Subject: Mobile pumping station for our vacuum laboratories

We equip university and industrial laboratories with small research chambers. Our customers need a turbomolecular pumping station on a cart that one person can wheel from chamber to chamber, lock in place and start. We expect to take about 400 a year. It should sit in the middle of the market on price.

It must take a chamber from air to below 1e-9 mbar. The chambers arrive clean and already baked. We want at least 175 l/s for nitrogen at the inlet, and a backing pump that displaces at least 20 m³/h. No oil may reach the chamber, not even after a power cut during the night. People drop nuts and bolts into open inlets, so these must not get to anything that turns.

The inlet faces upward and is a CF100 flange to ISO 3669: 152 mm outside, 16 bolts on a 130.3 mm circle. Small chambers of up to 20 kg stand directly on it. The exhaust goes to the building's KF25 line (ISO 2861).

The station parks in a bay 650 mm square, castors in any position, our hoses and cords excepted. It also rolls under frames that leave 600 mm clear. It goes up ramps by hand, so keep it below 65 kg.

The rooms are indoors, at 0 to 35 °C, without cooling water. There is one 230 V, 10 A socket. The station must supply and read three of our gauges, and a safety contact in our rig must stop all pumping.

If a fast rotor breaks or jams, nothing may fly out and the pump must stay on the cart. Our own technicians should be able to replace wearing parts without sending the station away.

**Design reasoning**

**What the targets demand**

1. A dry backing pump should reach about 0.03 mbar. For 1e-9 mbar at the chamber, the turbo pump must therefore compress nitrogen by 0.03 / 1e-9 = 3e7.
2. The governing loads are a 20 kg chamber on the inlet (196 N), air pressure on the backing pump's moving parts, and a jammed turbo rotor. For the last I assume 6 kNm, still to be confirmed.

**Fitting two pumps under 600 mm**

3. The pumps stand side by side. The backing pump's cowl reaches 405 mm above the floor. With the 209 mm turbo pump on it, the inlet would be at 614 mm, too high for the frames. Side by side, the inlet is at 475 mm and the highest point, the valve's plug, at 516 mm.
4. The turbo pump stands on a shelf in a sheet-steel console at the rear right, with the controller in the console's sloping front. The shelf leaves room to service the turbo's bearing from below.
5. The inlet is 161 mm to the right of the platform's centre and 120 mm behind it. The castors swivel at 226 mm with 22 mm of trail, so their contact points never come closer than 204 mm. A chamber centred over the inlet therefore loads the cart inside its wheels.

**Moving 20 m³/h without oil**

6. An oil-sealed vane pump is out. A diaphragm pump at 1,500 rpm would need 222 cm³ a turn; with an 8 mm stroke that means four heads of 94 mm effective diameter, and even with further stages in series it would stop near 1 mbar. I choose a scroll pump: 236 cm³ × 1,800 rpm × 60 = 25.5 m³/h.
7. The spirals have 22 mm pitch, 36 mm height and a 6.5 mm orbit radius. They never touch: the flank gap is 0.15 mm before anodising. PTFE strips seal the tips.
8. The orbiting scroll must not spin. Three small guide cranks would do it, but with greased bearings in the gas. A metal bellows round the crank stops the spin and keeps all grease on the air side.
9. Air inside the bellows pushes the scroll forward with 0.1 MPa × π/4 × 127² = 1.27 kN. The compressed bellows raises it to an estimated 1.35 kN. Pairs of angular-contact bearings carry this, 7204 on the crank pin and 7205 on the shaft.

**Reaching 1e-9 mbar**

10. The turbo rotor turns at 60,000 rpm with a tip radius of 55.8 mm, so the tips run at 351 m/s. Seven rows have 36 blades each: three steep rows at 40° take in gas, and four at 22° compress it.
11. Two drag stages follow, outside and inside one skirt. In their 31 mm, only three more rows would fit. At 0.03 mbar a molecule flies about 2 mm between collisions, while the blades stand almost 10 mm apart at their tips, so rows would do little there.
12. The rotor is 7075 aluminium. The skirt's hoop stress is 2,810 kg/m³ × (286 m/s)² = 230 MPa, too near the yield of 6061.
13. The upper bearing is a pair of repelling stacks of magnet rings, which need no lubricant near the chamber. A ball bearing with ceramic balls carries the lower end, on the backing side, with 4 ml of oil held in felt. Full magnetic suspension would remove the oil, but its sensors and controls do not suit a middle price.

**Power cuts, dropped bolts and a jammed rotor**

14. A solenoid valve between the pumps is shut by a spring. Air returning through the scroll pump presses its poppet onto the seat. A simple flap would close only after air had begun to flow back. Venting is by hand.
15. A stainless screen with 4.2 mm holes covers the inlet.
16. A stainless envelope surrounds the upper six blade rows; the aluminium body surrounds the skirt and part of the lowest row. Eight 10 mm pins on an 84 mm circle hold the pump against twisting: 6,000 Nm / (8 × 0.042 m) = 17.9 kN each, or 227 MPa in shear.

**Making 400 a year**

- Platform, console and brackets: laser-cut, folded and welded steel, powder coated. Bends stiffen thin sheet, and no press tools are needed.
- Scroll housing, its end cover and the fixed scroll: sand-cast A356. Fins and bosses need draft; seats and spirals are machined.
- Orbiting scroll: milled from 6061 and hard anodised, because a tip seal rubs on it.
- Cowl: moulded ABS. Its grille and curved shell justify a tool.
- Turbo rotor: turned, then five-axis milled and balanced in two planes.
- Stator halves: stamped from 0.5 mm aluminium. Twelve per pump make 4,800 a year.
- Envelope, fittings and bellows flanges: turned stainless.
- Bought: motors, bearings, magnets, fans, solenoid coil, 24 V supply, castors, rubber mounts, hose, clamps and seals.

**Order of assembly**

1. Weld and coat the cart and console; fit castors, mounts and relay board.
2. Build crankshaft, bearings, bellows and orbiting scroll into one cartridge on the bench. Enter it from the front of the housing and drive its six screws through the motor's stator.
3. Add motor rotor, rear weight and end cover, then the drive tray, tip seals and fixed scroll.
4. Shrink the motor's stator and both drag stators into the turbo body, and shaft and magnets into the rotor. Lower the rotor into the body, fit the lower bearing, then stack stator halves round it from the sides and spacers from above, in turn.
5. Add the envelope, set the upper magnets, and fit screen, drive and cooler.
6. Bolt turbo pump to shelf and console to cart. Insert the controller, set the scroll pump on its mounts and fit the cowl.
7. Add valve, elbow and hose; connect the wiring and close the rear panel.
8. Test earth, insulation, leak rate and pump-down.

**Verdict on each target**

The model that follows does not yet have the six changes called for below; each of them holds up its release.

- Bay of 650 mm: met. The worst width is about 584 mm, with the castor pedals swung outward.
- Height of 600 mm: met, 516 mm.
- Mass below 65 kg: met on paper. The budget is 52.5 kg; the detailed pieces add up to about 3 kg more. Weigh the first station.
- Wheeled and locked by one person: every castor has a brake pedal; pushing and holding are to be tested on the buyer's steepest ramp.
- 175 l/s: to be tested. I estimate 197 l/s with the screen and 241 without; the screen is the price of protection.
- 20 m³/h displaced: met, 25.5 m³/h swept. Delivered speed is to be tested, because the foreline is narrow: 116 mm² through the scroll pump's strainer and 144 mm² round the open poppet.
- Below 1e-9 mbar: to be tested. Estimated compression is 1e9. The station must not be baked, so chambers have to arrive baked.
- No oil in the chamber: to be tested with a residual gas analyser, also after a power cut. The oiled bearing is the known risk. At night nobody opens the vent, and oil vapour can creep past the stopped blades. A valve must therefore by itself let in room air through a drying cartridge as the rotor runs down; the chamber then loses its vacuum.
- 20 kg on the inlet: met for a chamber centred over the inlet. It stands 161 mm out, inside the wheels' 204 mm; with the pump, together taken as 400 N, it bends the shelf with 37 MPa against a yield of 355. Off-centre chambers have to be worked out.
- Dropped hardware: met for M5 and larger, which includes the CF100 bolts and nuts. M2 hardware and headless screws up to M4 can pass the screen, and an M3 or M4 bolt longer than about 26 mm could hang through it to the rotor. The screen must become a woven mesh welded into a rim, with 1.6 mm openings, too small for an M2 thread; its wire has to be chosen for strength and for the 175 l/s.
- Broken or jammed rotor: to be tested. The envelope is 11 to 13.5 mm thick beside the lower rows but only 3.3 mm at its shoulder near the top, and the skirt has only aluminium round it. In a jam the envelope's twelve M5 screws see about 510 MPa in shear, so they must be of class 12.9. The pins press on the 4 mm shelf with 446 MPa, so its holes will stretch; it must become 6 mm thick, for 298 MPa against a yield of 355. The shelf's welds and the console's twelve M6 screws have yet to be calculated for the same jam. The envelope's shoulder must be thickened as far as the nuts under its flange allow, and a burst test must show whether it then holds and whether the skirt needs a steel ring.
- One 10 A socket: met. With both spare outlets at their 2 A fuses, the station draws 3.8 + 1.1 + 4 = 8.9 A, and 1.7 A more for 0.1 s as the valve opens, which a 10 A fuse carries.
- 0 to 35 °C without water: fans cool both pumps; to be tested at 35 °C, and started at 0 °C.
- Flanges: met, 152 mm with 16 holes on 130.3 mm at the inlet and KF25 at the exhaust.
- Three gauges: each socket is planned for 24 V and 0.1 A; the buyer must still tell us the gauges' plug, pins and current.
- Safety contact: provided, as an interlock of both pumps that runs through the logic board; to be tested. A fault on that board could keep them running, so the contact must itself release a relay in the supply of each pump and of the valve between them.
- Service by the customer: laid out for it, but not shown until a technician has tried it. Tip seals come out from the front and the turbo's lower bearing from below. The scroll bearings also need the rear end opened. The turbo's bearing is pressed on its shaft, so a puller must be designed.
- Middle price: not costed; parts and assembly must be priced for 400 a year.
- Also open: the scroll bellows flexes at an estimated ±235 MPa and needs a life test. The solenoid has an estimated 108 N at 230 V against a 95 N load, and almost no margin at 200 V, so it must get a stronger coil.

design.py (build123d, millimetres) builds the pieces and their assembly, and ends with product, the parts list, where each made piece names the folder of its shop programs. Its other words: bodies: what moves as one, the first standing still; joins: how the copies of a body hold; joints: a tree, each at 0 in the pose drawn; holds_by: the pair that keeps a setting, or hand, or load; stops: copies that meet at the end of a range; couples: gears, screws, belts and cables; rolls: how it runs on the floor; springs: their two ends; order: each copy with the way it comes from, and how far; show: about six seconds of the product at work; comes_out: pulls right out; along: threaded on before the wire is fixed; carries: the load of its use; yearly: how many are made in a year; spec: the ratings, loads, sizes and flows of such a product; drives: what moves each axis; tools: tool points with their payload; harnesses: wires and cables with their ends, holds and runs, cut to length; fills: oil, gas, sand, potting or vacuum in a vessel, not drawn; tolerances: datums, sizes and fits that matter, by piece. Part 1 of 6:

FILE: design.py
"""Turbomolecular pumping station: scroll backing pump, foreline valve, turbo pump and controller on a cart."""
import functools
import math

from build123d import *


def polar(radius, degrees):
    return radius * math.cos(math.radians(degrees)), radius * math.sin(math.radians(degrees))


def circle_of(radius, count, start=0):
    return [polar(radius, start + 360 * k / count) for k in range(count)]


def corners(dx, dy, x=0, y=0):
    return [(x + i * dx, y + j * dy) for j in (-1, 1) for i in (-1, 1)]


# ---- Standard sizes
PITCH = {3: 0.5, 4: 0.7, 5: 0.8, 6: 1, 8: 1.25}
CLEAR = {3: 3.4, 4: 4.5, 5: 5.5, 6: 6.6, 8: 9}
RELIEF, COARSE_RELIEF = 2, 3  # thread reliefs, for pitches to 1 and to 1.5
CLINCH_HOLE = {3: 4.2, 4: 5.4, 6: 8.7}
STANDOFF_D, STANDOFF_H = 4.2, 8
BOARD_T = 1.6
K_FACTOR = 0.38  # of a bend whose radius is the sheet's thickness
GROMMET_HOLE, BUSH_HOLE, GLAND_D, GLAND_PITCH = 12, 19, 12, 1.5
GLAND_HOLE, GLAND_Z = GLAND_D + 0.3, (-8, 22)
LEAD_D, TIE_H, TIE_SLOT, TIE_BRIDGE = 6.3, 8.2, (3, 5), 9  # the jacketed power leads, their height over a tie mount, and a pair of slots for a tie
RIBBON, RIBBON_H = (25.4, 0.95), 2.3  # 20 ways, and their height in the clamp
G18_D, G18_PITCH, G18_STUD = 9.73, 0.907, 6  # G1/8
KF_D, KF_RIM, KF_BACK, KF_RECESS, KF_RECESS_DEPTH, KF_GAP, KF_TUBE = 40, 3, 15, 26.2, 2.5, 3.9, (28, 24)  # KF25, ISO 2861
CF_D, CF_T, CF_RECESS, CF_KNIFE, CF_HOLE = 152, 20, 120.6, 115.3, 8.4  # CF100, ISO 3669
CF_HOLES = circle_of(130.3 / 2, 16, 11.25)
PORT_THREAD, PORT_PITCH, PORT_DEPTH, PORT_BORE, PORT_HEX = 24, 1.5, 11, 19, 32
INLET_FITTING_L, OUTLET_FITTING_L = 24, 35
CLAMP_D, CLAMP_H, CLAMP_BOLT_AT = 48, 14, 27
LIP_T, LIP_GROOVE = 0.5, 2  # weld lips for the bellows
LIP_H = LIP_T + LIP_GROOVE

# ---- Cart
PLATFORM, DECK, SKIRT, DECK_T = 500, 96, 26, 2.5
STIFFENER_Y, STIFFENER_H, CASTOR_BRACKET_T = (-30, 75), 20, 3
CASTOR_AT, CASTOR_H, CASTOR_TRAIL, WHEEL_D, WHEEL_W = 226, 70, 22, 50, 19
CASTORS = corners(CASTOR_AT, CASTOR_AT)
PEDAL_PIVOT, PEDAL_TRAVEL = (41, -14), 13
MOUNT_H, MOUNT_FLANGE, MOUNT_EARS = 30, 5, 30

# ---- Console: x from its middle, z from the deck
CONSOLE_X, CONSOLE_W, SHEET, WRAP_BEND = 153, 186, 1.5, 3
CONSOLE_FRONT, CONSOLE_BACK, CONSOLE_END = -247, 12, 248
KNEE_H, SLOPE, SLOPE_L, BROW, BROW_L = 128, 60, 152, 30, 54
SLOPE_TOP = (CONSOLE_FRONT + polar(SLOPE_L, SLOPE)[0], KNEE_H + polar(SLOPE_L, SLOPE)[1])
BROW_TOP = (SLOPE_TOP[0] + polar(BROW_L, BROW)[0], SLOPE_TOP[1] + polar(BROW_L, BROW)[1])
SHELF_H, SHELF_T = 170, 4
WRAP_LINE = [(CONSOLE_BACK, SHELF_H), (CONSOLE_BACK, BROW_TOP[1]), BROW_TOP, SLOPE_TOP, (CONSOLE_FRONT, KNEE_H), (CONSOLE_FRONT, 0)]
SIDE_FLANGE, FLANGE_SCREW_X = 22, 80
CONSOLE_SCREW_Y, REAR_SCREW_Z = (-150, -110, -70, 25, 115, 150), (20, 150)
SIDE_GLANDS, SHELF_BUSH = [(-5, 47), (175, 16)], (-70, 228)
DECK_TIES, WALL_TIE_Z = [(-234, 155, 0), (-168, 219, -90), (-60, 219, -90)], (274, 150)  # x, y, turn, and heights
TURBO_TIE_Y, TURBO_TIE_Z, SHELF_TIE_AT = (95, 195), 130, (0, 40)  # on both sides of the turbo lead's plug pair, and under the shelf
HOLDER_Y, HOLDER_Z, HOLDER_DEPTH, HOLDER_RAIL, HOLDER_SILL = (-168, -18), (49, 184), 12, 16, 32
MAINS_INLET_AT, EARTH_AT = (50, 45), (-55, 30)
OUTLETS, FUSES, VALVE_FUSE_AT = [(10, 30), (10, 62)], [(-25, 30), (-25, 62)], (-60, 100)
SERIAL_AT, SERIAL_PITCH, LOGIC_AT, LOGIC_PITCH = (45, 100), 25, (-20, 100), 47  # D-sub 9 and 25
GAUGE_SOCKETS = [(x, 132) for x in (52, 28, 4)]
PANEL_STUDS, DECK_STUD_AT, SIDE_STUD_AT, LEAD_STUD_AT = [(-55, 62), (50, 10), (-20, 10)], (45, 205), (220, 50), (135, 54)  # protective earth
RELAY_AT, RELAY_BOARD, RELAY_COVER_H, UPSTAND_X, UPSTAND_H = (0, 83), (106, 90), 42, (-28, 52), 68
RELAY_SCREWS, RELAY_COVER_SCREWS = corners(48.5, 32, 0, -8), [(-64, 26), (64, 26)]
RELAY_ROW, RIBBON_X, RELAY_HEADERS = 35.5, 5, [(x, -6) for x in range(-20, 45, 16)]
RELAY_MULTICORE_AT, COVER_TIES, UPSTAND_TIE_Z = (RIBBON_X, -34), [(-43.5, 7), (-43.5 + TIE_BRIDGE, 7)], UPSTAND_H - 6
RELAY_PLUGS = {"valve": -42.8, "supply": -24.4, "pump": -6, "panel": 27.6}  # the middles of the coded mains headers

# ---- Controller: z out of the console's sloping face
BEZEL_W, BEZEL_H, BEZEL_T, BEZEL_EDGE = 110, 130, 4, 0.5
BEZEL_SCREWS = corners(47.5, 61)
OVERLAY_W, OVERLAY_H, OVERLAY_T = 86, 117, 0.5
WINDOW_W, WINDOW_H, WINDOW_Y = 59, 41, 12.5
KEY_D, KEYS = 12, [(-18, -24), (0, -24), (18, -24), (-5, -43), (18, -43)]
CASE_W, CASE_H, CASE_L, CASE_WALL, CASE_THREAD = 105, 110, 200, 2.5, 10
CASE_SCREWS, KEYPAD_SCREWS, KEYPAD_Z = corners(36, 50.5), corners(39, 36), -5
LOGIC_X, SUPPLY_Z, SUPPLY = 42.5, -93, (38, 88, 159)
SUPPLY_SCREWS, SUPPLY_PITCH, CASE_GLANDS, CASE_GROMMET = corners(25, 55, 0, SUPPLY_Z), 9.5, [(6, -32), (30, -6)], (30, 36)
CONTROLLER_FAN_AT, LOGIC_FAN_AT, CASE_VENT_D, CASE_VENTS = (-14, 16), (-16, -86), 10, [(z, x) for z in (-18, -32, -46) for x in (-21, -7, 7, 21)]
MAT_T, PILL_D, PILL_T, KEY_TRAVEL, MAT_POSTS = 1.2, 5, 0.5, 1.2, [(-20, -44), (8, -34), (-9, -17.5), (9, -17.5)]
LOGIC_L = CASE_L + KEYPAD_Z - BOARD_T - 0.2
KEYPAD_HEADER_AT, LOGIC_KEYPAD_AT, LOGIC_MULTICORE_AT, LOGIC_SUPPLY_AT, LOGIC_TURBO_AT = (8, 5), (-5, 62), (36, -70), (-24, -50), (6, -40)

# ---- Scroll pump: z along the shaft toward the fan, from the housing's face; y up
SCROLL_X, SCROLL_Y, AXIS_H = -103, -100, 150
FLANGE_R, BARREL_R, HOUSING_L, CHAMBER_R = 121, 68, 282, 104
BELL = [(106, -85), (97, -112), (86, -142), (75, -168), (BARREL_R, -195)]
FIN_TOP, FIN_PITCH, FINS, FIN_ROOT, FIN_DRAFT = 76, 18, 8, 9, 1
FIN_CENTRE, FIN_NOSE, CAST_FILLET = 4, 2, 2
FIN_EDGE = [(-8, 113, 0.95), (-50, 118, 0.95), (-90, 116, 0.95), (-125, 109, 0.96), (-160, 100, 0.95), (-205, 91, 0.9), (-245, 90, 0.88), (-HOUSING_L, 97, 0.93)]  # z, radius, flattening
ROOF = [(-HOUSING_L, 66, 86), (-245, 60, 86.5), (-205, 60, 88), (-160, 69, 91), (-105, 84, 99), (-45, 79, 105)]  # z, half width, crown
NAME_PANEL = [(-262, 27), (-138, 36)]  # z, x of its inner edge
HUMP_Y, HUMP_R, HUMP_L, LUG_AT = 84, 21, 40, (86, -51)
COVER_T, COVER_R, COVER_BOSS_H = 8, 103, 26
COVER_SCREWS = [(0, HUMP_Y + 8), LUG_AT, (-LUG_AT[0], LUG_AT[1])]
BASE_HALF, BASE_Z, BASE_WALL, LEDGE_Y = 96, (-226, -20), 5.5, (-94, -62)
CEILING_Y = LEDGE_Y[1] - 9  # of the inverter's room
FOOT_T, FOOT_L, FEET, FOOT_HOLES = 11, 30, corners(119, 59, -123), [(-3, -82), (-3, 82)]  # z, x
LEDGE_RECESS, SOCKET_WINDOW, SOCKET_FIELD, SOCKET_CORNER = (180, 11, 1.5), (22, 19, 3), (60, 1), 3.5  # widths and depths
PANEL_X, PANEL_Z, PANEL_TOP, TRAY_Y, SOCKET_BOX, SOCKET_WALL = -89, (-196, -44), -93, -144, 36, 10
TRAY_RECESS, TRAY_SCREWS, INVERTER_SCREWS = (199, 185), corners(88, 77, -123), [*corners(66, 55, -123, 15), (-92, -68)]  # z, x
INVERTER_MAINS_AT, INVERTER_MOTOR_AT, INVERTER_THERMISTOR_AT, INVERTER_FAN_AT = (-177, -27), (-88, 72), (-112, 10), (-72, -48)  # z, x
INVERTER_KEYPAD_AT, TRAY_STUD_AT = (-126, -66), (-208, -12)  # z, x
MODULE_AT, MODULE_T, MODULE_ROWS, MODULE_SCREW_PITCH = (-88, 44), 5.4, 25.23, 39.4  # SDIP-25L
MODULE_SCREWS = [(MODULE_AT[0] + side * MODULE_SCREW_PITCH / 2, MODULE_AT[1]) for side in (-1, 1)]
PUMP_INLET_AT, USB_AT, PUMP_LOGIC_AT = (-180, -109.5), (-105, -130), (-71, -130)  # z, y
INLET_X, INLET_Z, INLET_SEAT, EYE_Z, EYE_SEAT = -57, -72, 103, -114, 112
WRAP_PITCH, WRAP_T, WRAP_H, WRAP_START_R, WRAP_SWEEP = 22, 4.5, 36, 12, 1350  # one start, 236 cm3 a turn
ORBIT = WRAP_PITCH / 2 - WRAP_T
FLANK_GAP, TIP_GAP = 0.15, 0.2  # before anodising
SEAL_W, SEAL_H, SEAL_SWEEP, SEAL_END_GAP = 2.5, 3, (10, 1335), 13  # the gap of 20 mm takes the growth of the warm seal
SEAL_PLAY, SEAL_LIFT, SEAL_NIB_PITCH = 0.2, 0.15, 270  # the gas gets beside and under the seal, and presses it on the other scroll
SEAL_GROOVE_DEPTH = SEAL_H - TIP_GAP + SEAL_LIFT
PLATE_R, PLATE_BACK, HUB_D, HUB_END = 97, -12, 70, -48
SCROLL_BOLT_R, DOWEL_ANGLES, DOWEL_HOLE = 113.5, (80, 250), 5.03
SCROLL_SCREWS, DOWELS = circle_of(SCROLL_BOLT_R, 4, 35), [polar(SCROLL_BOLT_R, angle) for angle in DOWEL_ANGLES]
FIXED_FLANGE_T, FIXED_BACK, FIXED_HUB, FIXED_R = 12, 45, 68, 107
EXHAUST_Y, EXHAUST_Z, EXHAUST_SEAT = -11, 52, 115
EXHAUST_COVER_Z, EXHAUST_SPRING_L, EXHAUST_PAD_T, EXHAUST_LIFT = 64.5, 10, 3, 3
BALLAST_ANGLE, BALLAST_SEAT, BALLAST_Z, BALLAST_H, BALLAST_KNOB_D, BALLAST_TURN = 144, 108, 48, 11, 36, 90
BALLAST_THREAD, BALLAST_STUD, BALLAST_DEPTH, BALLAST_PORT, BALLAST_PIN = 20, 7, 10, (6.5, 0), (-9, 0)
BULKHEAD, BELLOWS_Z, BELLOWS_D, WEB_Z = (-163, -153), (-146.5, -18.5), (114, 140), -97.5
FRONT_BELLOWS_SCREWS, REAR_BELLOWS_SCREWS, CARRIER_SCREWS = circle_of(84, 6), circle_of(30.5, 6), circle_of(34, 2, 30)  # a key reaches the rear ones through the stator
MAIN_BEARING, MAIN_BEARING_Z, MAIN_SPACER_L, NIP = (25, 52, 15), (-146, -100), 16, 0.3  # 7205; the outer rings stand proud, so that the retainers clamp them
CARRIER_D, CARRIER_Z, CARRIER_PILOT, SHOULDER_D = 78, (-149, MAIN_BEARING_Z[1] - NIP), 50, 45
CRANK_BEARING, TAIL_BEARING, TAIL_BEARING_Z = (20, 47, 14), (17, 40, 12), -296  # 7204, 6203
MAIN_RETAINER_SCREWS, CRANK_RETAINER_SCREWS = circle_of(34, 3, 30), circle_of(29.5, 3, 30)
SHIM_T, WEIGHT_Z, WEIGHT_SEAT, TAIL_WEIGHT_Z, TAIL_WEIGHT_SEAT = 6, (-95, -54), 34, (-277, -245), 19
WEIGHT_RIM_T, WEIGHT_RIM_L = 10, 19  # the counterweight's rim reaches over the orbiting scroll's hub
MOTOR_D, MOTOR_BORE, MOTOR_Z, MOTOR_SEAT = 120, 70, (-245, -185), 20
SHRINK, SHAFT_TIGHT, CARRIER_TIGHT, HUB_TIGHT = 0.1, 0.01, 0.02, 0.06  # interference of the large shrink fits, and of bearings on shafts, in steel and in aluminium
STATOR_BORE = MOTOR_D - SHRINK
COWL_WALL, COWL_FACE, COWL_NOSE, COWL_FRONT, COWL_EYE_R = 3, 80, 114, 121, 76
# z, crown, cheek's corner x and y, half width, waist x, chin's corner x and y, keel
COWL_ROWS = [(0, 128.5, 92.5, 100.5, 128.5, 110.5, 106, 131, 134), (11, 127.7, 91.8, 99.8, 127.8, 109.3, 102, 124, 132),
             (23, 126.7, 91.1, 99.1, 127, 108.3, 97, 114.5, 129), (36, 125.5, 90.4, 98.4, 126, 107.4, 92.5, 105, 126),
             (49, 124, 89.5, 97.5, 124.5, 106.3, 89, 97.5, 123.5), (61, 121.5, 87.5, 96, 122, 104.5, 87, 93, 120.5),
             (71, 116, 84, 93, 117, 101, 84, 90, 115), (77, 108, 80, 89, 110, 95, 80, 86, 108), (COWL_FACE, 99, 75, 84, 102, 88, 75, 82, 99)]
COWL_WAIST_Y, RIB_PITCH, RIB_ROOT, RIB_DRAFT, RIB_REACH, RIB_WALL = -68, 18, 9.4, 0.6, 126, 2.4
BADGE_W, BADGE_H, PORT_FLAT, COWL_KNOB_HOLE = 59, 31, (-45, 11), BALLAST_KNOB_D + 2
COWL_SCREWS, COWL_SEAT, COWL_HOLES = [(-96, 27), (96, -27)], 70, [(-73, 88), (73, 88), (-82, -77), (82, -77)]
FAN_Z, FAN_T, FAN_D, FAN_LUG_T, FAN_SCREWS, FAN_SOCKET_AT = 70, 28, 156, 4, [(0, 95), (0, -95)], (0, -133)
PLATE_SOCKET_X, PLATE_SCREW_X, FAN_SOCKET_CUT, FAN_SOCKET_Z, FAN_LEAD_HOLE = -3.5, 7, 9.4, (-14, 2), 14

# ---- Foreline valve: z along the stem toward the coil, from the crossing of its ports; y up
VALVE_REACH, VALVE_W, VALVE_H, VALVE_Z = 50, 40, 42, (-26, 24)
VALVE_SEAT, VALVE_BORE, VALVE_ROOM, VALVE_STROKE = -14, 20, 32, 6
BONNET_SCREWS, VALVE_BELLOWS_Z, PLUNGER_D, PLUNGER_Z, VALVE_SPRING_Z = corners(15, 16), (-8, 18), 22, (28, 52), 42
COIL_Z, COIL_EYE_D, PLUG_Y = (27, 85), 18.2, 41
HOSE_D, HOSE_ROOT_D, HOSE_PITCH, HOSE_CUFF = 32, 27, 5.5, 18
HOSE_LEADS, HOSE_WAY = (94, 85), [(-158, 209, 348), (-80, 272, 356)]  # control points of its centre line, z from the deck: one fixed bend, nowhere under R 90
ELBOW_LEG, ELBOW_BEND, ELBOW_RISE = 50, 38, 45  # KF25 elbow on the turbo's backing port

# ---- Turbo pump: z up from its foot
TURBO_X, TURBO_Y, TURBO_H = 161, 120, 209
TURBO_R, TURBO_STEP, TURBO_SPLIT = 75, 70, 115
ENVELOPE = [(74, TURBO_SPLIT), (74, 135), (71.5, 143), (71.5, 160), (57, 177), (57, TURBO_H - CF_T)]
TURBO_SCREWS, SHEAR_PINS, SHEAR_PIN_D, SHEAR_PIN_Z = circle_of(56, 4, 45), circle_of(42, 8, 22.5), 10, (-8, 16)  # the pins take 18 kN each if the rotor seizes with 6 kNm
SHEAR_PIN_HOLE = SHEAR_PIN_D - 0.03
TURBO_FOOT_R, ENVELOPE_SCREWS = 64, circle_of(69, 12, 15)  # M5 class 12.9: 7 kN each in a seizure
TIP_R, STACK_BORE_R, STATOR_R, SPACER_R = 55.8, 56.5, 58.5, 60.5
STAGE_PITCH, STAGES, FIRST_STATOR, STATOR_T, ROW_T, BLADE_T = 9, 7, 118, 0.5, 4.5, 0.7
STATOR_NIP, STACK_RING_H, STACK_SPRING_H = 0.1, 3, 1.5  # a wave spring clamps the stators between their spacers
FINE_STAGES, FINE, COARSE = 4, (38, 36, 22), (23, 36, 40)  # hub radius, blades, blade angle
FINE_STATOR, COARSE_STATOR, STATOR_SLIT, STATOR_SPOKE, STATOR_H = (40, 22), (48, 32), 0.8, 1.2, 3  # blades of a whole disc, blade angle
DRAG_R, DRAG_GAP, DRAG_Z, DRAG_STARTS, DRAG_LEAD, DRAG_DEPTH, DRAG_GROOVE = 47, 0.4, (72, 103), 6, 54, 3, 6
DRAG_CHAMFER = 1  # it leads the drum in
BLUNT_ANGLE, BLUNT_W, BLUNT_DEPTH, BLUNT_RELIEF = 8, 6, 2.5, 0.2  # the lands are cut back at both ends to a blunt start, over 1 thick
DRUM_WALL, INNER_DRAG_GAP, INNER_DRAG_Z, INNER_DRAG_SEAT_R = 3, 0.25, (68, 99), 40  # the gas goes down outside the drum and up inside it
WELL_R, WELL_Z, COLUMN_R, COLUMN_TOP, MOTOR_ROOM = 51, 64, 25, 98, (18, 46)
TURBO_BEARING, TURBO_BEARING_Z, CARTRIDGE_THREAD, CARTRIDGE_PILOT, CARTRIDGE_Z = (8, 22, 7), 33, 36, 34, (24, 31)  # 608
DAMPER_CORD, DAMPER_ROOM, AXIAL_DAMPER, DAMPER_PLAY = 1.5, 1.2, 19, 0.1  # the bearing's outer ring floats in three O-rings
DAMPER_Z = (TURBO_BEARING_Z - DAMPER_ROOM, TURBO_BEARING_Z + TURBO_BEARING[2] + DAMPER_ROOM)
OIL_CAP_Z, WICK_Z, OIL_RETURNS = 4.5, (14, 16), circle_of(14.5, 4, 45)
TURBO_MOTOR_D, TURBO_MOTOR_Z, TURBO_SHAFT_D, ROTOR_SEAT_D, ROTOR_SEAT_Z = 40, (64, 88), 11, 12, (103, 139)
CONE_THREAD_Z, ROTOR_THREAD_Z, SHAFT_CENTRES = (23, 31.5), (139, 145), 2
MAGNET_Z, MAGNET_H, INNER_MAGNET, OUTER_MAGNET, BACKUP_BEARING, BACKUP_Z = 154, 15, (12, 19), (20, 27), (4, 9, 4), 148  # 684
MAGNET_OFFSET, POST_THREAD, POST_COLLAR_TOP, POST_THREAD_Z, SPIDER_GUIDE_Z = 0.2, 10, 171, (183.5, 197), (172.5, 185)  # the post is set high, so that the magnets preload the ball bearing with 40 N
ROTOR_TOP, MAGNET_NUT_H = 172, 5
ROTOR_TIGHT, MAGNET_TIGHT = 0.05, 0.09  # shrink fits of shaft and magnets, which stay tight in the hot rotor at full speed
MAGNET_SEAT_R = (OUTER_MAGNET[1] - MAGNET_TIGHT) / 2
BALANCE_PLANES = [(ROTOR_TOP, -1, circle_of(18, 8)), (ROTOR_SEAT_Z[0], 1, circle_of(28, 8))]  # face, way and places of the holes for balancing screws
NECK_R, SPIDER_Z, SCREEN_Z, SCREEN_T = 50, (180, 190), 198, 0.5
LEDGE_R, LEDGE_Z = NECK_R - 1.5, 185  # the spider's rim sits high and flush with its ledge, so that the gas reaches the blades' tips
BACKING_Z, BACKING_SEAT, VENT_Z, TURBO_FLAT, VENT_H = 44, 57, 105.5, 74, 12
PURGE_Z, PURGE_SEAT, DRIVE_FLAT, DRIVE_Z, DRIVE_CASE = 51, TURBO_FOOT_R - 1, 50, 31, (64, 60, 42)
FEEDTHROUGH_AT, DRIVE_GLAND_AT, FAN_LEAD_AT, DRIVE_WALL = (0, 19.5), (-9, 10), (10, 10), 3
DRIVE_SCREWS, DRIVE_SCREW_SEAT, DRIVE_BOARD_SCREWS, DRIVE_BOARD_Z = corners(27, 25), 29, [(-23, 0), (23, 0)], 34
DRIVE_LAMPS, DRIVE_PHASES = [(x, -23.5) for x in (-6, 0, 6)], [(x, 22.5) for x in (-13, 0, 13)]
DRIVE_POWER_AT, DRIVE_SIGNAL_AT, DRIVE_FAN_AT, DRIVE_THERMISTOR_AT = (11, -17), (10, -8), (1, -8), (-8, -8)
COOLER_ANGLE, COOLER_Z, COOLER_REACH, COOLER_FAN, COOLER_STRAP = 225, 95, 101.5, (60, 25), (-19, 1)
COOLER_SCREWS, COOLER_WING, COOLER_TIE_Z = corners(25, 25), 41, 76  # the lead's tie

# ---- Frames
ALONG_X, ALONG_Y = Plane.YZ, Plane.ZX  # sketch on (y, z) and on (z, x)
CONSOLE = Pos(CONSOLE_X, 0, DECK)
FACE_PLANE = Plane((0, (CONSOLE_FRONT + SLOPE_TOP[0]) / 2, (KNEE_H + SLOPE_TOP[1]) / 2), (1, 0, 0), (0, *polar(1, SLOPE + 90)))
CONTROLLER = CONSOLE * FACE_PLANE.location
REAR = CONSOLE * Plane((0, CONSOLE_END, 0), (-1, 0, 0), (0, 1, 0)).location
RELAY = CONSOLE * Pos(*RELAY_AT)
LOGIC = CONTROLLER * Plane((LOGIC_X + BOARD_T, 0, LOGIC_L / 2 + 0.1 - CASE_L), (0, -1, 0), (-1, 0, 0)).location
SCROLL = Pos(SCROLL_X, SCROLL_Y, DECK + MOUNT_H + AXIS_H) * Rot(90, 0, 0)
CRANK = SCROLL * Pos(0, ORBIT)
PANEL_PLANE = Plane((PANEL_X, 0, 0), (0, 0, 1), (-1, 0, 0))
INLET_PLANE = Plane((INLET_X, INLET_SEAT, INLET_Z), (1, 0, 0), (0, 1, 0))
EYE_PLANE = Plane((0, EYE_SEAT, EYE_Z), (1, 0, 0), (0, 1, 0))
EXHAUST_PLANE = Plane((-EXHAUST_SEAT, EXHAUST_Y, EXHAUST_Z), (0, 1, 0), (-1, 0, 0))
BALLAST_PLANE = Plane((*polar(BALLAST_SEAT, BALLAST_ANGLE), BALLAST_Z), (0, 0, 1), (*polar(1, BALLAST_ANGLE), 0))
PANEL, INLET, EXHAUST, BALLAST = (SCROLL * plane.location for plane in (PANEL_PLANE, INLET_PLANE, EXHAUST_PLANE, BALLAST_PLANE))
VALVE = SCROLL * Pos(INLET_X, INLET_SEAT + INLET_FITTING_L + KF_GAP + VALVE_REACH, INLET_Z)
TURBO = Pos(TURBO_X, TURBO_Y, DECK + SHELF_H)
BACKING_PLANE = Plane((-BACKING_SEAT, 0, BACKING_Z), (0, 0, 1), (-1, 0, 0))
VENT_PLANE = Plane((-TURBO_FLAT, 0, VENT_Z), (0, 1, 0), (-1, 0, 0))
PURGE_PLANE = Plane((PURGE_SEAT, 0, PURGE_Z), (0, 1, 0), (1, 0, 0))
DRIVE_PLANE = Plane((0, DRIVE_FLAT, DRIVE_Z), (-1, 0, 0), (0, 1, 0))
COOLER_PLANE = Plane((0, 0, COOLER_Z), (*polar(1, COOLER_ANGLE + 90), 0), (*polar(1, COOLER_ANGLE), 0))
STRAP_PLANES = [Plane((*polar(TURBO_FLAT, a), COOLER_Z + sum(COOLER_STRAP) / 2), (0, 0, 1), (*polar(1, a), 0)) for a in (COOLER_ANGLE - 45, COOLER_ANGLE + 45)]
BACKING, VENT, PURGE, DRIVE, COOLER = (TURBO * plane.location for plane in (BACKING_PLANE, VENT_PLANE, PURGE_PLANE, DRIVE_PLANE, COOLER_PLANE))
ELBOW = BACKING * Pos(0, 0, OUTLET_FITTING_L + KF_GAP) * Rot(0, 0, 90 - ELBOW_RISE)
ELBOW_END = Plane((ELBOW_LEG, 0, ELBOW_LEG), (0, 0, -1), (1, 0, 0))
KF_JOINTS = [INLET * Pos(0, 0, INLET_FITTING_L + KF_GAP / 2) * Rot(0, 0, 70),
             VALVE * Pos(0, 0, -VALVE_REACH - KF_GAP / 2) * Rot(0, 180, -90),
             BACKING * Pos(0, 0, OUTLET_FITTING_L + KF_GAP / 2),
             ELBOW * ELBOW_END.location * Pos(0, 0, KF_GAP / 2) * Rot(0, 0, 160)]


# ---- Features: each works on the part that is being built
CUT = Mode.SUBTRACT
MIDDLE = [(0, 0)]


def turned(outline, on=Plane.XY, mode=Mode.ADD):
    """An outline of (radius, height), revolved about the plane's normal; a third size rounds that corner."""
    with BuildSketch(Plane(on.origin, on.x_dir, -on.y_dir)) as half:
        Polygon(*(corner[:2] for corner in outline), align=None)
        for r, z, radius in (corner for corner in outline if len(corner) == 3):
            fillet(half.vertices().sort_by_distance((r, z, 0))[0], radius)
    revolve(half.sketch, Axis(on.origin, on.z_dir), mode=mode)


def rod(d, z0, z1, spots=MIDDLE, on=Plane.XY, mode=Mode.ADD):
    with BuildSketch(on.offset(z0)) as circles:
        with Locations(*spots):
            Circle(d / 2)
    extrude(circles.sketch, z1 - z0, dir=on.z_dir, mode=mode)


def bore(d, z0, z1, spots=MIDDLE, on=Plane.XY):
    rod(d, z0, z1, spots, on, CUT)


def tapped(m, mouth, end, spots=MIDDLE, on=Plane.XY):
    """Blind threads, drilled three pitches deeper than they are tapped."""
    bore(m, mouth, end, spots, on)
    bore(round(m - PITCH[m] + 0.01, 1), end, end + math.copysign(3 * PITCH[m], end - mouth), spots, on)


def countersunk(m, mouth, end, spots, on=Plane.XY):
    """Clearance holes for ISO 10642 heads."""
    head, hole = 1.12 * m, CLEAR[m] / 2
    for spot in spots:
        turned([(0, mouth), (head, mouth), (hole, mouth + math.copysign(head - hole, end - mouth)), (hole, end), (0, end)], Plane(on.location * Pos(*spot)), CUT)


def pad(w, h, z0, z1, spots=MIDDLE, radius=0, on=Plane.XY, mode=Mode.ADD):
    with BuildSketch(on.offset(z0)) as outlines:
        with Locations(*spots):
            RectangleRounded(w, h, radius) if radius else Rectangle(w, h)
    extrude(outlines.sketch, z1 - z0, dir=on.z_dir, mode=mode)


def pocket(w, h, z0, z1, spots=MIDDLE, radius=0, on=Plane.XY):
    pad(w, h, z0, z1, spots, radius, on, CUT)


def block(xs, ys, zs, radius=0, mode=Mode.ADD):
    pad(abs(xs[1] - xs[0]), abs(ys[1] - ys[0]), *zs, [(sum(xs) / 2, sum(ys) / 2)], radius, mode=mode)


def prism(outline, z0, z1, radius=0, on=Plane.XY, mode=Mode.ADD):
    """A polygon extruded; radius is one for all corners, or one for each."""
    radii = radius if isinstance(radius, list) else [radius] * len(outline)
    with BuildSketch(on.offset(z0)) as section:
        Polygon(*outline, align=None)
        for corner, r in zip(outline, radii):
            if r:
                fillet(section.vertices().sort_by_distance((*corner, 0))[0], r)
    extrude(section.sketch, z1 - z0, dir=on.z_dir, mode=mode)


def slots(length, width, z0, z1, spots, turn=0, on=Plane.XY):
    with BuildSketch(on.offset(z0)) as outlines:
        with Locations(*spots):
            SlotOverall(length, width, rotation=turn)
    extrude(outlines.sketch, z1 - z0, dir=on.z_dir, mode=CUT)


def blend(parts, radius, where=lambda edge: True):
    """Adds the parts, and rounds the seams where they meet what is there."""
    add(parts)
    fillet(edges(Select.NEW).filter_by(where), radius)


def stud(d, pitch, shoulder, tip, relief):
    """An outside thread with a relief at its shoulder and a chamfer at its tip."""
    way, root = math.copysign(1, tip - shoulder), round(d / 2 - 0.7 * pitch, 1)
    turned([(0, shoulder), (root, shoulder), (root, shoulder + way * relief), (d / 2, shoulder + way * relief), (d / 2, tip - way * (d / 2 - root)), (root, tip), (0, tip)])


def centre_hole(d, face, way):
    turned([(0, face), (d / 2, face), (0, face + way * d / 2 * math.sqrt(3))], mode=CUT)


def hexagon(flats, z0, z1, mode=Mode.ADD):
    prism(circle_of(flats / math.sqrt(3), 6), z0, z1, mode=mode)


def beside(line, distance):
    """The polyline that runs at a distance to the left of this one."""
    ways = [(Vector(b) - Vector(a)).normalized() for a, b in zip(line, line[1:])]
    mitres = [(a + b) / (1 + a.dot(b)) for a, b in zip([ways[0], *ways], [*ways, ways[-1]])]
    return [(x - distance * m.Y, y + distance * m.X) for (x, y), m in zip(line, mitres)]


def folded(line, t, z0, z1, on=Plane.XY, radius=None):
    """Bent sheet: line is one face of its section, and the metal lies to the left of it."""
    r = radius or t
    lefts = [(Vector(b) - Vector(a)).cross(Vector(c) - Vector(b)).Z > 0 for a, b, c in zip(line, line[1:], line[2:])]
    near, far = ([0, *(r if left == inside else r + t for left in lefts), 0] for inside in (False, True))
    prism([*line, *beside(line, t)[::-1]], z0, z1, near + far[::-1], on)


def mirrored(half):
    """An outline and its mirror image across u = 0, in one run."""
    return [*half, *((-u, v) for u, v in half[::-1] if u)]


def seal_groove(inner_d, cord, face, way, on=Plane.XY):
    """Face groove that squeezes an O-ring by a quarter."""
    r, wide, floor = inner_d / 2, max(1.3 * cord, 1.5), face + way * 0.75 * cord
    turned([(r, face), (r + wide, face), (r + wide, floor), (r, floor)], on, CUT)


def weld_lip(d, face, way):
    """A thin lip on a neck, which melts with the end of a bellows."""
    rod(d - 2 * LIP_GROOVE, face, face + way * LIP_H)
    rod(d, face, face + way * LIP_T)


def kf_stub(tube_d, bore_d, root, face, on=Plane.XY):
    """A tube that ends in a KF25 flange."""
    back = face - KF_RIM - (KF_D - tube_d) / 2 * math.tan(math.radians(KF_BACK))
    turned([(bore_d / 2, root), (tube_d / 2, root), (tube_d / 2, back), (KF_D / 2, face - KF_RIM), (KF_D / 2, face), (KF_RECESS / 2, face),
            (KF_RECESS / 2, face - KF_RECESS_DEPTH), (bore_d / 2, face - KF_RECESS_DEPTH)], on)


def spiral_point(angle, offset=0):
    """The scrolls' spiral is the involute of a square: quarter circles about its corners."""
    quarter, side = int(angle // 90), WRAP_PITCH / 4
    return Vector(polar(side / math.sqrt(2), 135 + 90 * quarter)) + Vector(polar(WRAP_START_R + side * quarter + offset, angle))


def spiral_flank(start, end, offset):
    stops = [start, *range(90 * (start // 90 + 1), end, 90), end]
    return [Edge.make_three_point_arc(*(spiral_point(angle, offset) for angle in (a, (a + b) / 2, b))) for a, b in zip(stops, stops[1:])]


def spiral_end(angle, inner, outer, way):
    a, b = spiral_point(angle, inner), spiral_point(angle, outer)
    return Edge.make_three_point_arc(a, (a + b) / 2 + Vector(polar(way * (outer - inner) / 2, angle + 90)), b)


def spiral_band(start, end, width, z0, z1, turn=0, mode=Mode.ADD):
    half = width / 2
    rim = Wire([*spiral_flank(start, end, half), spiral_end(end, -half, half, 1), *spiral_flank(start, end, -half)[::-1], spiral_end(start, -half, half, -1)])
    extrude(Face(rim).moved(Pos(0, 0, z0) * Rot(0, 0, turn)), z1 - z0, dir=(0, 0, 1), mode=mode)


def guard_slots(on):
    """A fan's finger guard, cut in sheet."""
    with BuildSketch(on) as rings:
        for radius in (28.5, 22, 15.5):
            Circle(radius)
            Circle(radius - 4.5, mode=CUT)
        for angle in (45, -45):
            Rectangle(60, 3, rotation=angle, mode=CUT)
    extrude(rings.sketch, SHEET, mode=CUT)


def barbs(cut_w, t):
    """The two snaps of a panel socket."""
    for side in (-1, 1):
        prism([(side * (cut_w / 2 - 0.5), -t - 0.1), (side * (cut_w / 2 + 0.7), -t - 0.1), (side * (cut_w / 2 - 0.5), -t - 7)], -3, 3, on=Plane.XZ)


# ---- Standard parts
@functools.cache
def make_cap_screw(m, length):
    head, key = {3: (5.5, 2.5), 4: (7, 3), 5: (8.5, 4), 6: (10, 5), 8: (13, 6)}[m]  # ISO 4762
    with BuildPart() as screw:
        turned([(0, -length), (0.4 * m, -length), (m / 2, 0.1 * m - length), (m / 2, 0), (head / 2, 0), (head / 2, 0.9 * m), (0.45 * head, m), (0, m)])
        hexagon(key, 0.45 * m, m, CUT)
    return screw.part


@functools.cache
def make_button_screw(m, length):
    head, key = {3: (5.7, 2), 4: (7.6, 2.5), 6: (10.5, 4)}[m]  # ISO 7380
    high = 0.55 * m
    with BuildPart() as screw:
        with BuildSketch(Plane.XZ):
            with BuildLine():
                Polyline((0.24 * head, high), (0, high), (0, -length), (0.4 * m, -length), (m / 2, 0.1 * m - length), (m / 2, 0), (head / 2, 0), (head / 2, 0.15 * high))
                ThreePointArc((head / 2, 0.15 * high), (0.4 * head, 0.63 * high), (0.24 * head, high))
            make_face()
        revolve()
        hexagon(key, 0.4 * high, high, CUT)
    return screw.part


@functools.cache
def make_sunk_screw(m, length):
    with BuildPart() as screw:  # ISO 10642
        turned([(0, -length), (0.4 * m, -length), (m / 2, 0.1 * m - length), (m / 2, -0.62 * m), (1.12 * m, 0), (0, 0)])
        hexagon({3: 2, 4: 2.5}[m], -0.44 * m, 0, CUT)
    return screw.part


@functools.cache
def make_hex_screw():
    with BuildPart() as screw:  # ISO 4017 M6x20
        turned([(0, -20), (2.4, -20), (3, -19.4), (3, 0), (4.9, 0), (5.8, 0.6), (5.8, 3.4), (4.9, 4), (0, 4)])
        hexagon(10, -20, 4, Mode.INTERSECT)
    return screw.part


def make_set_screw():
    with BuildPart() as screw:  # ISO 4026 M6x8
        turned([(0, -8), (2.4, -8), (3, -7.4), (3, 0), (0, 0)])
        hexagon(3, -3.1, 0, CUT)
    return screw.part


@functools.cache
def make_tapping_screw():
    with BuildPart() as screw:  # 2.9 x 9.5
        turned([(0, -9.5), (0.3, -9.5), (1.45, -7.2), (1.45, 0), (2.75, 0), (2.75, 1.4), (1.8, 2.4), (0, 2.4)])
        pocket(2.8, 0.7, 1.1, 2.4)
        pocket(0.7, 2.8, 1.1, 2.4)
    return screw.part


@functools.cache
def make_nut(m, thin=None):
    flats = {4: 7, 5: 8, 8: 13, 10: 16, 12: 18, 16: 24}[m]
    high, edge = thin or {4: 3.2, 5: 4.7, 8: 6.8}[m], 0.06 * flats  # ISO 4032; thin ones ISO 4035
    with BuildPart() as nut:
        turned([(m / 2, 0), (0.49 * flats, 0), (0.58 * flats, edge), (0.58 * flats, high - edge), (0.49 * flats, high), (m / 2, high)])
        hexagon(flats, 0, high, Mode.INTERSECT)
    return nut.part


@functools.cache
def make_ring(inner_d, outer_d, length, edge=0):
    """Washers, spacers, standoffs, bearing rings, felts, and the room that a coil spring, wave washer or bellows takes."""
    with BuildPart() as ring:
        rod(outer_d, 0, length)
        bore(inner_d, 0, length)
        if edge:
            chamfer(ring.edges().filter_by(GeomType.CIRCLE), edge)
    return ring.part


@functools.cache
def make_clinch_nut(m):
    body, high = {3: (6.3, 1.5), 4: (7.9, 2), 6: (11, 4)}[m]
    with BuildPart() as nut:
        rod(body, 0, high)
        rod(CLINCH_HOLE[m], -0.9, 0)
        bore(m, -0.9, high)
    return nut.part


LUG_T, LUG_REACH, LUG_BARREL = 0.8, 12, 3.4


@functools.cache
def make_cable_lug():
    with BuildPart() as lug:  # DIN 46234 4-1
        rod(8, 0, LUG_T)
        block((0, 7.5), (-1.4, 1.4), (0, LUG_T))
        rod(LUG_BARREL, 7, LUG_REACH, [(0, LUG_BARREL / 2 + 0.1)], ALONG_X)
        bore(LUG_BARREL - 2 * LUG_T, 7, LUG_REACH, [(0, LUG_BARREL / 2 + 0.1)], ALONG_X)
        bore(4.3, 0, LUG_T)
    return lug.part


@functools.cache
def make_pin(d, length):
    with BuildPart() as pin:
        rod(d, 0, length)
        chamfer(pin.edges().filter_by(GeomType.CIRCLE).sort_by(Axis.Z)[-1], 0.1 * d)
    return pin.part


def make_key(width, height, length):
    with BuildPart() as key:  # DIN 6885 A
        with BuildSketch():
            SlotOverall(length, width)
        extrude(amount=height)
        chamfer(key.edges().filter_by(Plane.XY), 0.3)
    return key.part


@functools.cache
def make_o_ring(inner_d, cord):
    with BuildPart() as ring:
        Torus((inner_d + cord) / 2, cord / 2)
    return ring.part


def make_ball(d):
    with BuildPart() as ball:
        Sphere(d / 2)
    return ball.part


@functools.cache
def make_grommet(t):
    with BuildPart() as grommet:
        for z in (0, -t - 2):
            rod(GROMMET_HOLE + 4, z, z + 2)
        fillet(grommet.edges().filter_by(GeomType.CIRCLE), 0.8)
        rod(GROMMET_HOLE, -t, 0)
        bore(8, -t - 2, 2)
        fillet(grommet.edges().filter_by(GeomType.CIRCLE).filter_by(lambda edge: abs(edge.radius - 4) < 0.01), 0.4)
    return grommet.part


@functools.cache
def make_gland():
    with BuildPart() as gland:  # M12
        turned([(0, GLAND_Z[0]), (GLAND_D / 2, GLAND_Z[0]), (GLAND_D / 2, 5.5), (8.4, 5.5), (8.4, 16), (6, GLAND_Z[1]), (0, GLAND_Z[1])])
        hexagon(15, 0, 3.5)
        bore(LEAD_D, *GLAND_Z)
    return gland.part


def make_snap_bush():  # the turbo lead's plug passes it
    r = BUSH_HOLE / 2 - 0.05
    with BuildPart() as bush:
        turned([(r - 1.2, 1.5, 1), (r + 1.55, 1.5), (r + 1.55, 0), (r, 0), (r, -SHELF_T), (r + 0.55, -SHELF_T), (r - 0.3, -SHELF_T - 4), (r - 1.2, -SHELF_T - 4)])
        pocket(1.5, 2 * BUSH_HOLE, -SHELF_T - 4, 0)
        pocket(2 * BUSH_HOLE, 1.5, -SHELF_T - 4, 0)
    return bush.part


P_CLIP_D, P_CLIP_T, P_CLIP_REACH = 4.8, 1.2, 10


def make_p_clip():
    axis = [(P_CLIP_D / 2 + P_CLIP_T, P_CLIP_REACH)]
    with BuildPart() as clip:
        block((-5, P_CLIP_REACH), (-5, 5), (0, 2 * P_CLIP_T))
        rod(P_CLIP_D + 2 * P_CLIP_T, -5, 5, axis, ALONG_Y)
        bore(P_CLIP_D, -5, 5, axis, ALONG_Y)
        bore(5.3, 0, 2 * P_CLIP_T)
    return clip.part


def make_ribbon_clamp():
    with BuildPart() as clamp:
        pad(RIBBON[0] + 7, 10, 0, 2 * RIBBON_H, radius=1.5)
        pocket(RIBBON[0] + 0.6, 10, RIBBON_H - RIBBON[1] / 2, RIBBON_H + RIBBON[1] / 2)
    return clamp.part


def ball_track(inner_d, outer_d, width, play):
    """The line at which a deep-groove bearing's rings meet; its balls are drawn with the outer ring."""
    split, deep = inner_d / 2 + 0.16 * (outer_d - inner_d) + play, -0.05 * (outer_d - inner_d)
    return [(split, 0), (split, 0.2 * width), (split + deep, 0.4 * width), (split + deep, 0.6 * width), (split, 0.8 * width), (split, width)]


def make_groove_inner_ring(inner_d, outer_d, width):
    with BuildPart() as ring:
        turned([(inner_d / 2, 0.3), (inner_d / 2 + 0.3, 0), *ball_track(inner_d, outer_d, width, 0), (inner_d / 2 + 0.3, width), (inner_d / 2, width - 0.3)])
    return ring.part

def make_groove_outer_ring(inner_d, outer_d, width):
    with BuildPart() as ring:
        turned([(outer_d / 2, 0.3), (outer_d / 2 - 0.3, 0), *ball_track(inner_d, outer_d, width, 0.05), (outer_d / 2 - 0.3, width), (outer_d / 2, width - 0.3)])
    return ring.part


@functools.cache
def make_angular_outer_ring(inner_d, outer_d, width):
    mean, ball = (inner_d + outer_d) / 4, 0.31 * (outer_d - inner_d)
    lip = mean - 0.3 * ball + 0.15
    with BuildPart() as ring:
        with BuildSketch(Plane.XZ):  # a high shoulder at the back, relieved at the front
            Polygon((mean + 0.2 * ball, 0), (outer_d / 2, 0), (outer_d / 2, width), (mean + 0.47 * ball, width), (mean + 0.47 * ball, width / 2), (mean + 0.2 * ball, width / 2), align=None)
            with Locations((mean, width / 2)):
                Circle(0.52 * ball, mode=CUT)
            with Locations((lip, 0.5), (lip, width - 0.5)):  # seals
                Rectangle(0.8 * ball, 0.6, align=(Align.MIN, Align.CENTER))
        revolve()
        chamfer(ring.edges().filter_by(GeomType.CIRCLE).group_by(SortBy.RADIUS)[-1], 1)
    return ring.part


@functools.cache
def make_angular_inner_ring(inner_d, outer_d, width):
    mean, ball = (inner_d + outer_d) / 4, 0.31 * (outer_d - inner_d)
    with BuildPart() as ring:
        with BuildSketch(Plane.XZ):
            Polygon((inner_d / 2, 0), (mean - 0.3 * ball, 0), (mean - 0.3 * ball, width), (inner_d / 2, width), align=None)
            with Locations((mean, width / 2)):  # cage
                Rectangle(0.24 * ball, 0.86 * width)
        revolve()
        with Locations((0, 0, width / 2)):
            with PolarLocations(mean, 11, 15):
                Sphere(ball / 2)
    return ring.part


def make_lock_nut():
    with BuildPart() as nut:
        turned([(MAIN_BEARING[0] / 2, 0), (16.5, 0), (19, 2.5), (19, 12), (MAIN_BEARING[0] / 2, 12)])
        with PolarLocations(19, 3, 60):
            Box(4, 5, 36, mode=CUT)
    return nut.part


def make_eye_bolt():
    with BuildPart() as bolt:  # DIN 580 M8
        turned([(0, -13), (3.3, -13), (4, -12.3), (4, 0), (10, 0), (10, 2.7), (2.2, 6), (0, 6)])
        with Locations(Location((0, 0, 18.2), (90, 0, 0))):
            Torus(14, 4)
    return bolt.part


@functools.cache
def make_centring_ring():
    with BuildPart() as ring:
        rod(26, -4, 4)
        rod(28, -KF_GAP / 2, KF_GAP / 2)
        bore(24, -4, 4)
    return ring.part


@functools.cache
def make_centring_seal():
    with BuildPart() as seal:
        with BuildSketch(Plane.XZ):
            with Locations((16.8, 0)):
                RectangleRounded(5.6, KF_GAP, 0.4 * KF_GAP)  # a 5 mm cord, squeezed between the faces
        revolve()
    return seal.part


def clamp_half(side):
    flank = lambda r: KF_RIM + KF_GAP / 2 + (KF_D / 2 - r) * math.tan(math.radians(KF_BACK))
    with BuildPart() as clamp:
        rod(CLAMP_D, -CLAMP_H / 2, CLAMP_H / 2)
        chamfer(clamp.edges().filter_by(GeomType.CIRCLE), 1.5)
        pad(12, 18, -5, 5, [(CLAMP_BOLT_AT - 1, 0)], 2)  # lugs
        turned([(0, -8), (16, -8), (16, -flank(16)), (21, -flank(21)), (21, flank(21)), (16, flank(16)), (16, 8), (0, 8)], mode=CUT)
        block((-CLAMP_D, CLAMP_D), (side, -side * CLAMP_D), (-8, 8), mode=CUT)
        hinge_at = [(-CLAMP_D / 2 - 2.5, 0)]
        bore(8.4, -8, 8, hinge_at)
        for zs in ([(-2.5, 2.5)] if side > 0 else [(-6, -2.5), (2.5, 6)]):  # knuckles
            rod(8, *zs, hinge_at)
            prism([(-CLAMP_D / 2 - 5, side * 2), (-CLAMP_D / 2 + 2, side * 2), (-CLAMP_D / 2 + 4, side * 11)], *zs)
        bore(CLEAR[5] if side > 0 else 5, -9, 9, [(0, CLAMP_BOLT_AT)], ALONG_Y)
    return clamp.part


@functools.cache
def make_clamp_saddle():
    return clamp_half(-1)


@functools.cache
def make_clamp_strap():
    return clamp_half(1)


@functools.cache
def make_clamp_screw():
    with BuildPart() as screw:
        pad(23, 8, 21, 31, radius=3.5)  # wings
        fillet(screw.edges().filter_by(Plane.XY), 2.5)
        turned([(0, -11), (2.5, -11), (2.5, 9), (4.5, 9), (5.5, 22), (0, 22)])
    return screw.part


def make_fan_rotor(hub_d, tip_d, low, high):
    with BuildPart() as blade:
        for r, lean in ((hub_d / 2 - 4, 62), (tip_d / 2 + 2, 30 if tip_d > 100 else 48)):
            c, s = polar(1, lean)
            half = 0.42 * (high - low) / s
            with BuildSketch(Plane((r, 0, (low + high) / 2), (0, c, s), (1, 0, 0))):
                Rectangle(2 * half, 1.2)
        loft()
        rod(tip_d, low, high, mode=Mode.INTERSECT)
    with BuildPart() as rotor:
        rod(hub_d, low, high)
        fillet(rotor.edges().sort_by(Axis.Z)[-1], 2)
        with PolarLocations(0, 7):
            add(blade.part)
        bore(8.1, low, high - 3)
    return rotor.part


def make_cooler_fan_frame():
    side, deep = COOLER_FAN
    with BuildPart() as frame:
        for z in (0, deep - 4):
            pad(side, side, z, z + 4, radius=4)
        rod(side - 0.4, 0, deep)
        bore(side - 2.6, 0, deep)
        rod(30, 0, 3)  # motor
        rod(8, 3, deep - 4)
        pad(side - 1, 3, 0, 3)  # struts
        pad(3, side - 1, 0, 3)
        bore(4.3, 0, deep, COOLER_SCREWS)
    return frame.part


def make_cooler_fan_rotor():
    return make_fan_rotor(30, COOLER_FAN[0] - 4.5, 3.5, COOLER_FAN[1] - 1)


def make_scroll_fan_frame():
    guard = Pos(0, 0, FAN_T) * fan_guard()
    with BuildPart() as frame:
        rod(FAN_D, 0, FAN_T)
        pad(14, 2 * FAN_SCREWS[0][1] + 13, 0, FAN_LUG_T, radius=6)  # lugs
        bore(FAN_D - 6, 0, FAN_T)
        rod(56, 0, FAN_LUG_T)  # motor
        rod(8, FAN_LUG_T, FAN_T - 4)
        pad(FAN_D - 3, 5, 0, FAN_LUG_T)  # struts
        pad(5, FAN_D - 3, 0, FAN_LUG_T)
        bore(CLEAR[4], 0, FAN_LUG_T, FAN_SCREWS)
        add(guard)
    return frame.part


def fan_guard():
    stand, leg = 6, FAN_D / 2 - 1.5
    with BuildPart() as guard:
        rod(2.6, 0, stand, circle_of(leg, 6, 15))
        with BuildSketch(Plane.XY.offset(stand - 2)):
            for angle in (15, 75, 135):
                Rectangle(2 * leg, 1.6, rotation=angle)
        extrude(amount=1.7)
        rod(44, stand - 2.2, stand + 0.5)
        with Locations((0, 0, stand)):
            for radius in range(30, 73, 7):
                Torus(radius, 0.8)
    return guard.part


IEC_MOUTH = [(-12.3, -8.3), (12.3, -8.3), (12.3, 3.3), (7.3, 8.3), (-7.3, 8.3), (-12.3, 3.3)]  # IEC 60320 C13 and C14
IEC_NOSE, IEC_PINS = [(0.94 * u, 0.94 * v) for u, v in IEC_MOUTH], [(-7, -2), (7, -2), (0, 2)]  # an inlet's live, neutral and earth
IEC_CUT, SWITCHED_CUT, OUTLET_CUT, GAUGE_CUT, FUSE_CUT = (27.5, 20), (27.5, 47.5), (32.5, 25), (15, 19.5), (13, 13)
ROCKER_AT, ROCKER_TILT = (0, 14, 2), 9
IEC_DEPTH, SWITCHED_DEPTH, OUTLET_DEPTH, GAUGE_DEPTH, FUSE_DEPTH, D_DEPTH = 16, 24, 22, 28, 28, 10  # bodies behind the panel; the tabs of 4.8 stand on them
SWITCHED_PINS_Y, SWITCH_TABS, FUSE_TABS = -13.5, corners(4, 3.5, *ROCKER_AT[:2]), [(-3, 0), (3, 0)]


def snap_in_body(cut, behind):
    pad(cut[0] + 3.5, cut[1] + 4, 0, 3, radius=2)
    pad(cut[0] - 0.4, cut[1] - 0.4, -behind, 0, radius=2.3)
    barbs(cut[0], SHEET)


def appliance_inlet(y, behind):
    pins = [(u, v + y) for u, v in IEC_PINS]
    prism([(u, v + y) for u, v in IEC_MOUTH], -13.5, 3, mode=CUT)
    pad(2, 4, -13.5, 1.5, pins)
    pad(0.8, 4.8, -behind - 8, -behind, pins)


def make_pump_inlet():
    with BuildPart() as inlet:
        snap_in_body(IEC_CUT, IEC_DEPTH)
        appliance_inlet(0, IEC_DEPTH)
    return inlet.part


def make_mains_inlet():
    with BuildPart() as inlet:
        snap_in_body(SWITCHED_CUT, SWITCHED_DEPTH)
        appliance_inlet(SWITCHED_PINS_Y, SWITCHED_DEPTH)
        pocket(19.2, 13, -6, 3, [ROCKER_AT[:2]])  # the rocker's well
        pad(0.8, 4.8, -SWITCHED_DEPTH - 8, -SWITCHED_DEPTH, SWITCH_TABS)
        pocket(24, 8, 1.5, 3, [(0, 0.3)])  # fuse drawer
        pad(23, 7, 1.5, 3, [(0, 0.3)])
    return inlet.part


def make_rocker():
    with BuildPart() as rocker:
        prism([(-8.8, 3.2), (-8.2, -3), (8.2, -3), (8.8, 3.2), (0, 1.8)], -6.3, 6.3, on=Plane.XZ)
    return rocker.part


@functools.cache
def make_mains_outlet():
    with BuildPart() as outlet:
        snap_in_body(OUTLET_CUT, OUTLET_DEPTH)
        pocket(29, 21, -14, 3, radius=2)
        prism(IEC_NOSE, -14, 3)
        pocket(2.4, 4.6, -13, 3, IEC_PINS)
        pad(0.8, 4.8, -OUTLET_DEPTH - 8, -OUTLET_DEPTH, IEC_PINS)
    return outlet.part


def make_pump_plug():
    with BuildPart() as plug:
        pad(29, 22, 3, 31, [(1, 0)], 4)
        fillet(plug.edges().group_by(Axis.Z)[-1], 3)
        prism(IEC_NOSE, -13, 3)
        pocket(1.96, 4, -13, 2, IEC_PINS)
        turned([(0, 12), (8, 12), (6, 33), (0, 33)], Plane((0, 0, 21), (0, 1, 0), (-1, 0, 0)))  # cord sleeve
    return plug.part


@functools.cache
def make_fuse_holder():
    with BuildPart() as holder:
        snap_in_body(FUSE_CUT, FUSE_DEPTH)
        rod(12, 3, 7)
        pocket(9, 1.2, 5.5, 7)
        pad(0.8, 4.8, -FUSE_DEPTH - 7, -FUSE_DEPTH, FUSE_TABS)
    return holder.part


@functools.cache
def make_gauge_socket():
    with BuildPart() as socket:
        snap_in_body(GAUGE_CUT, GAUGE_DEPTH)
        for zs in ((-11, 3), (-GAUGE_DEPTH, 14 - GAUGE_DEPTH)):  # RJ45 on both sides
            pocket(11.9, 7, *zs, [(0, 1.5)])
            pocket(6.2, 4, *zs, [(0, -3)])
    return socket.part


def d_shell(pitch, inset=0):
    """The trapezium of a D-sub whose screws are pitch apart."""
    return mirrored([(pitch / 2 - 5.3 - inset, inset - 4), (pitch / 2 - 3.9 - inset, 4 - inset)])


def d_contacts(ways):
    return [((k - (ways - 1) / 2) * 1.385, 1.42 if k % 2 == 0 else -1.42) for k in range(ways)]


def make_d_socket(pitch, ways, high=12.5):
    with BuildPart() as socket:
        pad(pitch + 6, high, -4, 0, radius=1)
        prism(d_shell(pitch), -D_DEPTH, 6, 2)
        bore(1, 1, 6, d_contacts(ways))
        bore(3, -4, 0, [(-pitch / 2, 0), (pitch / 2, 0)])
    return socket.part


def make_angled_d_socket(pitch, ways, high):
    straight = make_d_socket(pitch, ways, high)
    with BuildPart() as socket:
        add(straight)
        pad(pitch - 8, high, -15, -4)  # its leads bend down to the board in here
    return socket.part


@functools.cache
def make_jack_screw():
    with BuildPart() as screw:
        hexagon(4.75, 0, 4.5)
        rod(3, -5.5, 0)
        bore(2.8, 1, 4.5)
    return screw.part


def make_interlock_plug():
    with BuildPart() as plug:
        pad(LOGIC_PITCH + 7, 15, 6, 22, radius=3)
        prism(d_shell(LOGIC_PITCH, -0.6), 0, 6, 2.6)
        prism(d_shell(LOGIC_PITCH, 0.02), 0, 6, 2, mode=CUT)
    return plug.part


def make_usb_socket(high):
    with BuildPart() as socket:
        pad(12, high, -14, 2)
        pocket(8.5, 7.8, -7, 2)  # USB B
        pad(5.6, 3.2, -7, 1)
    return socket.part
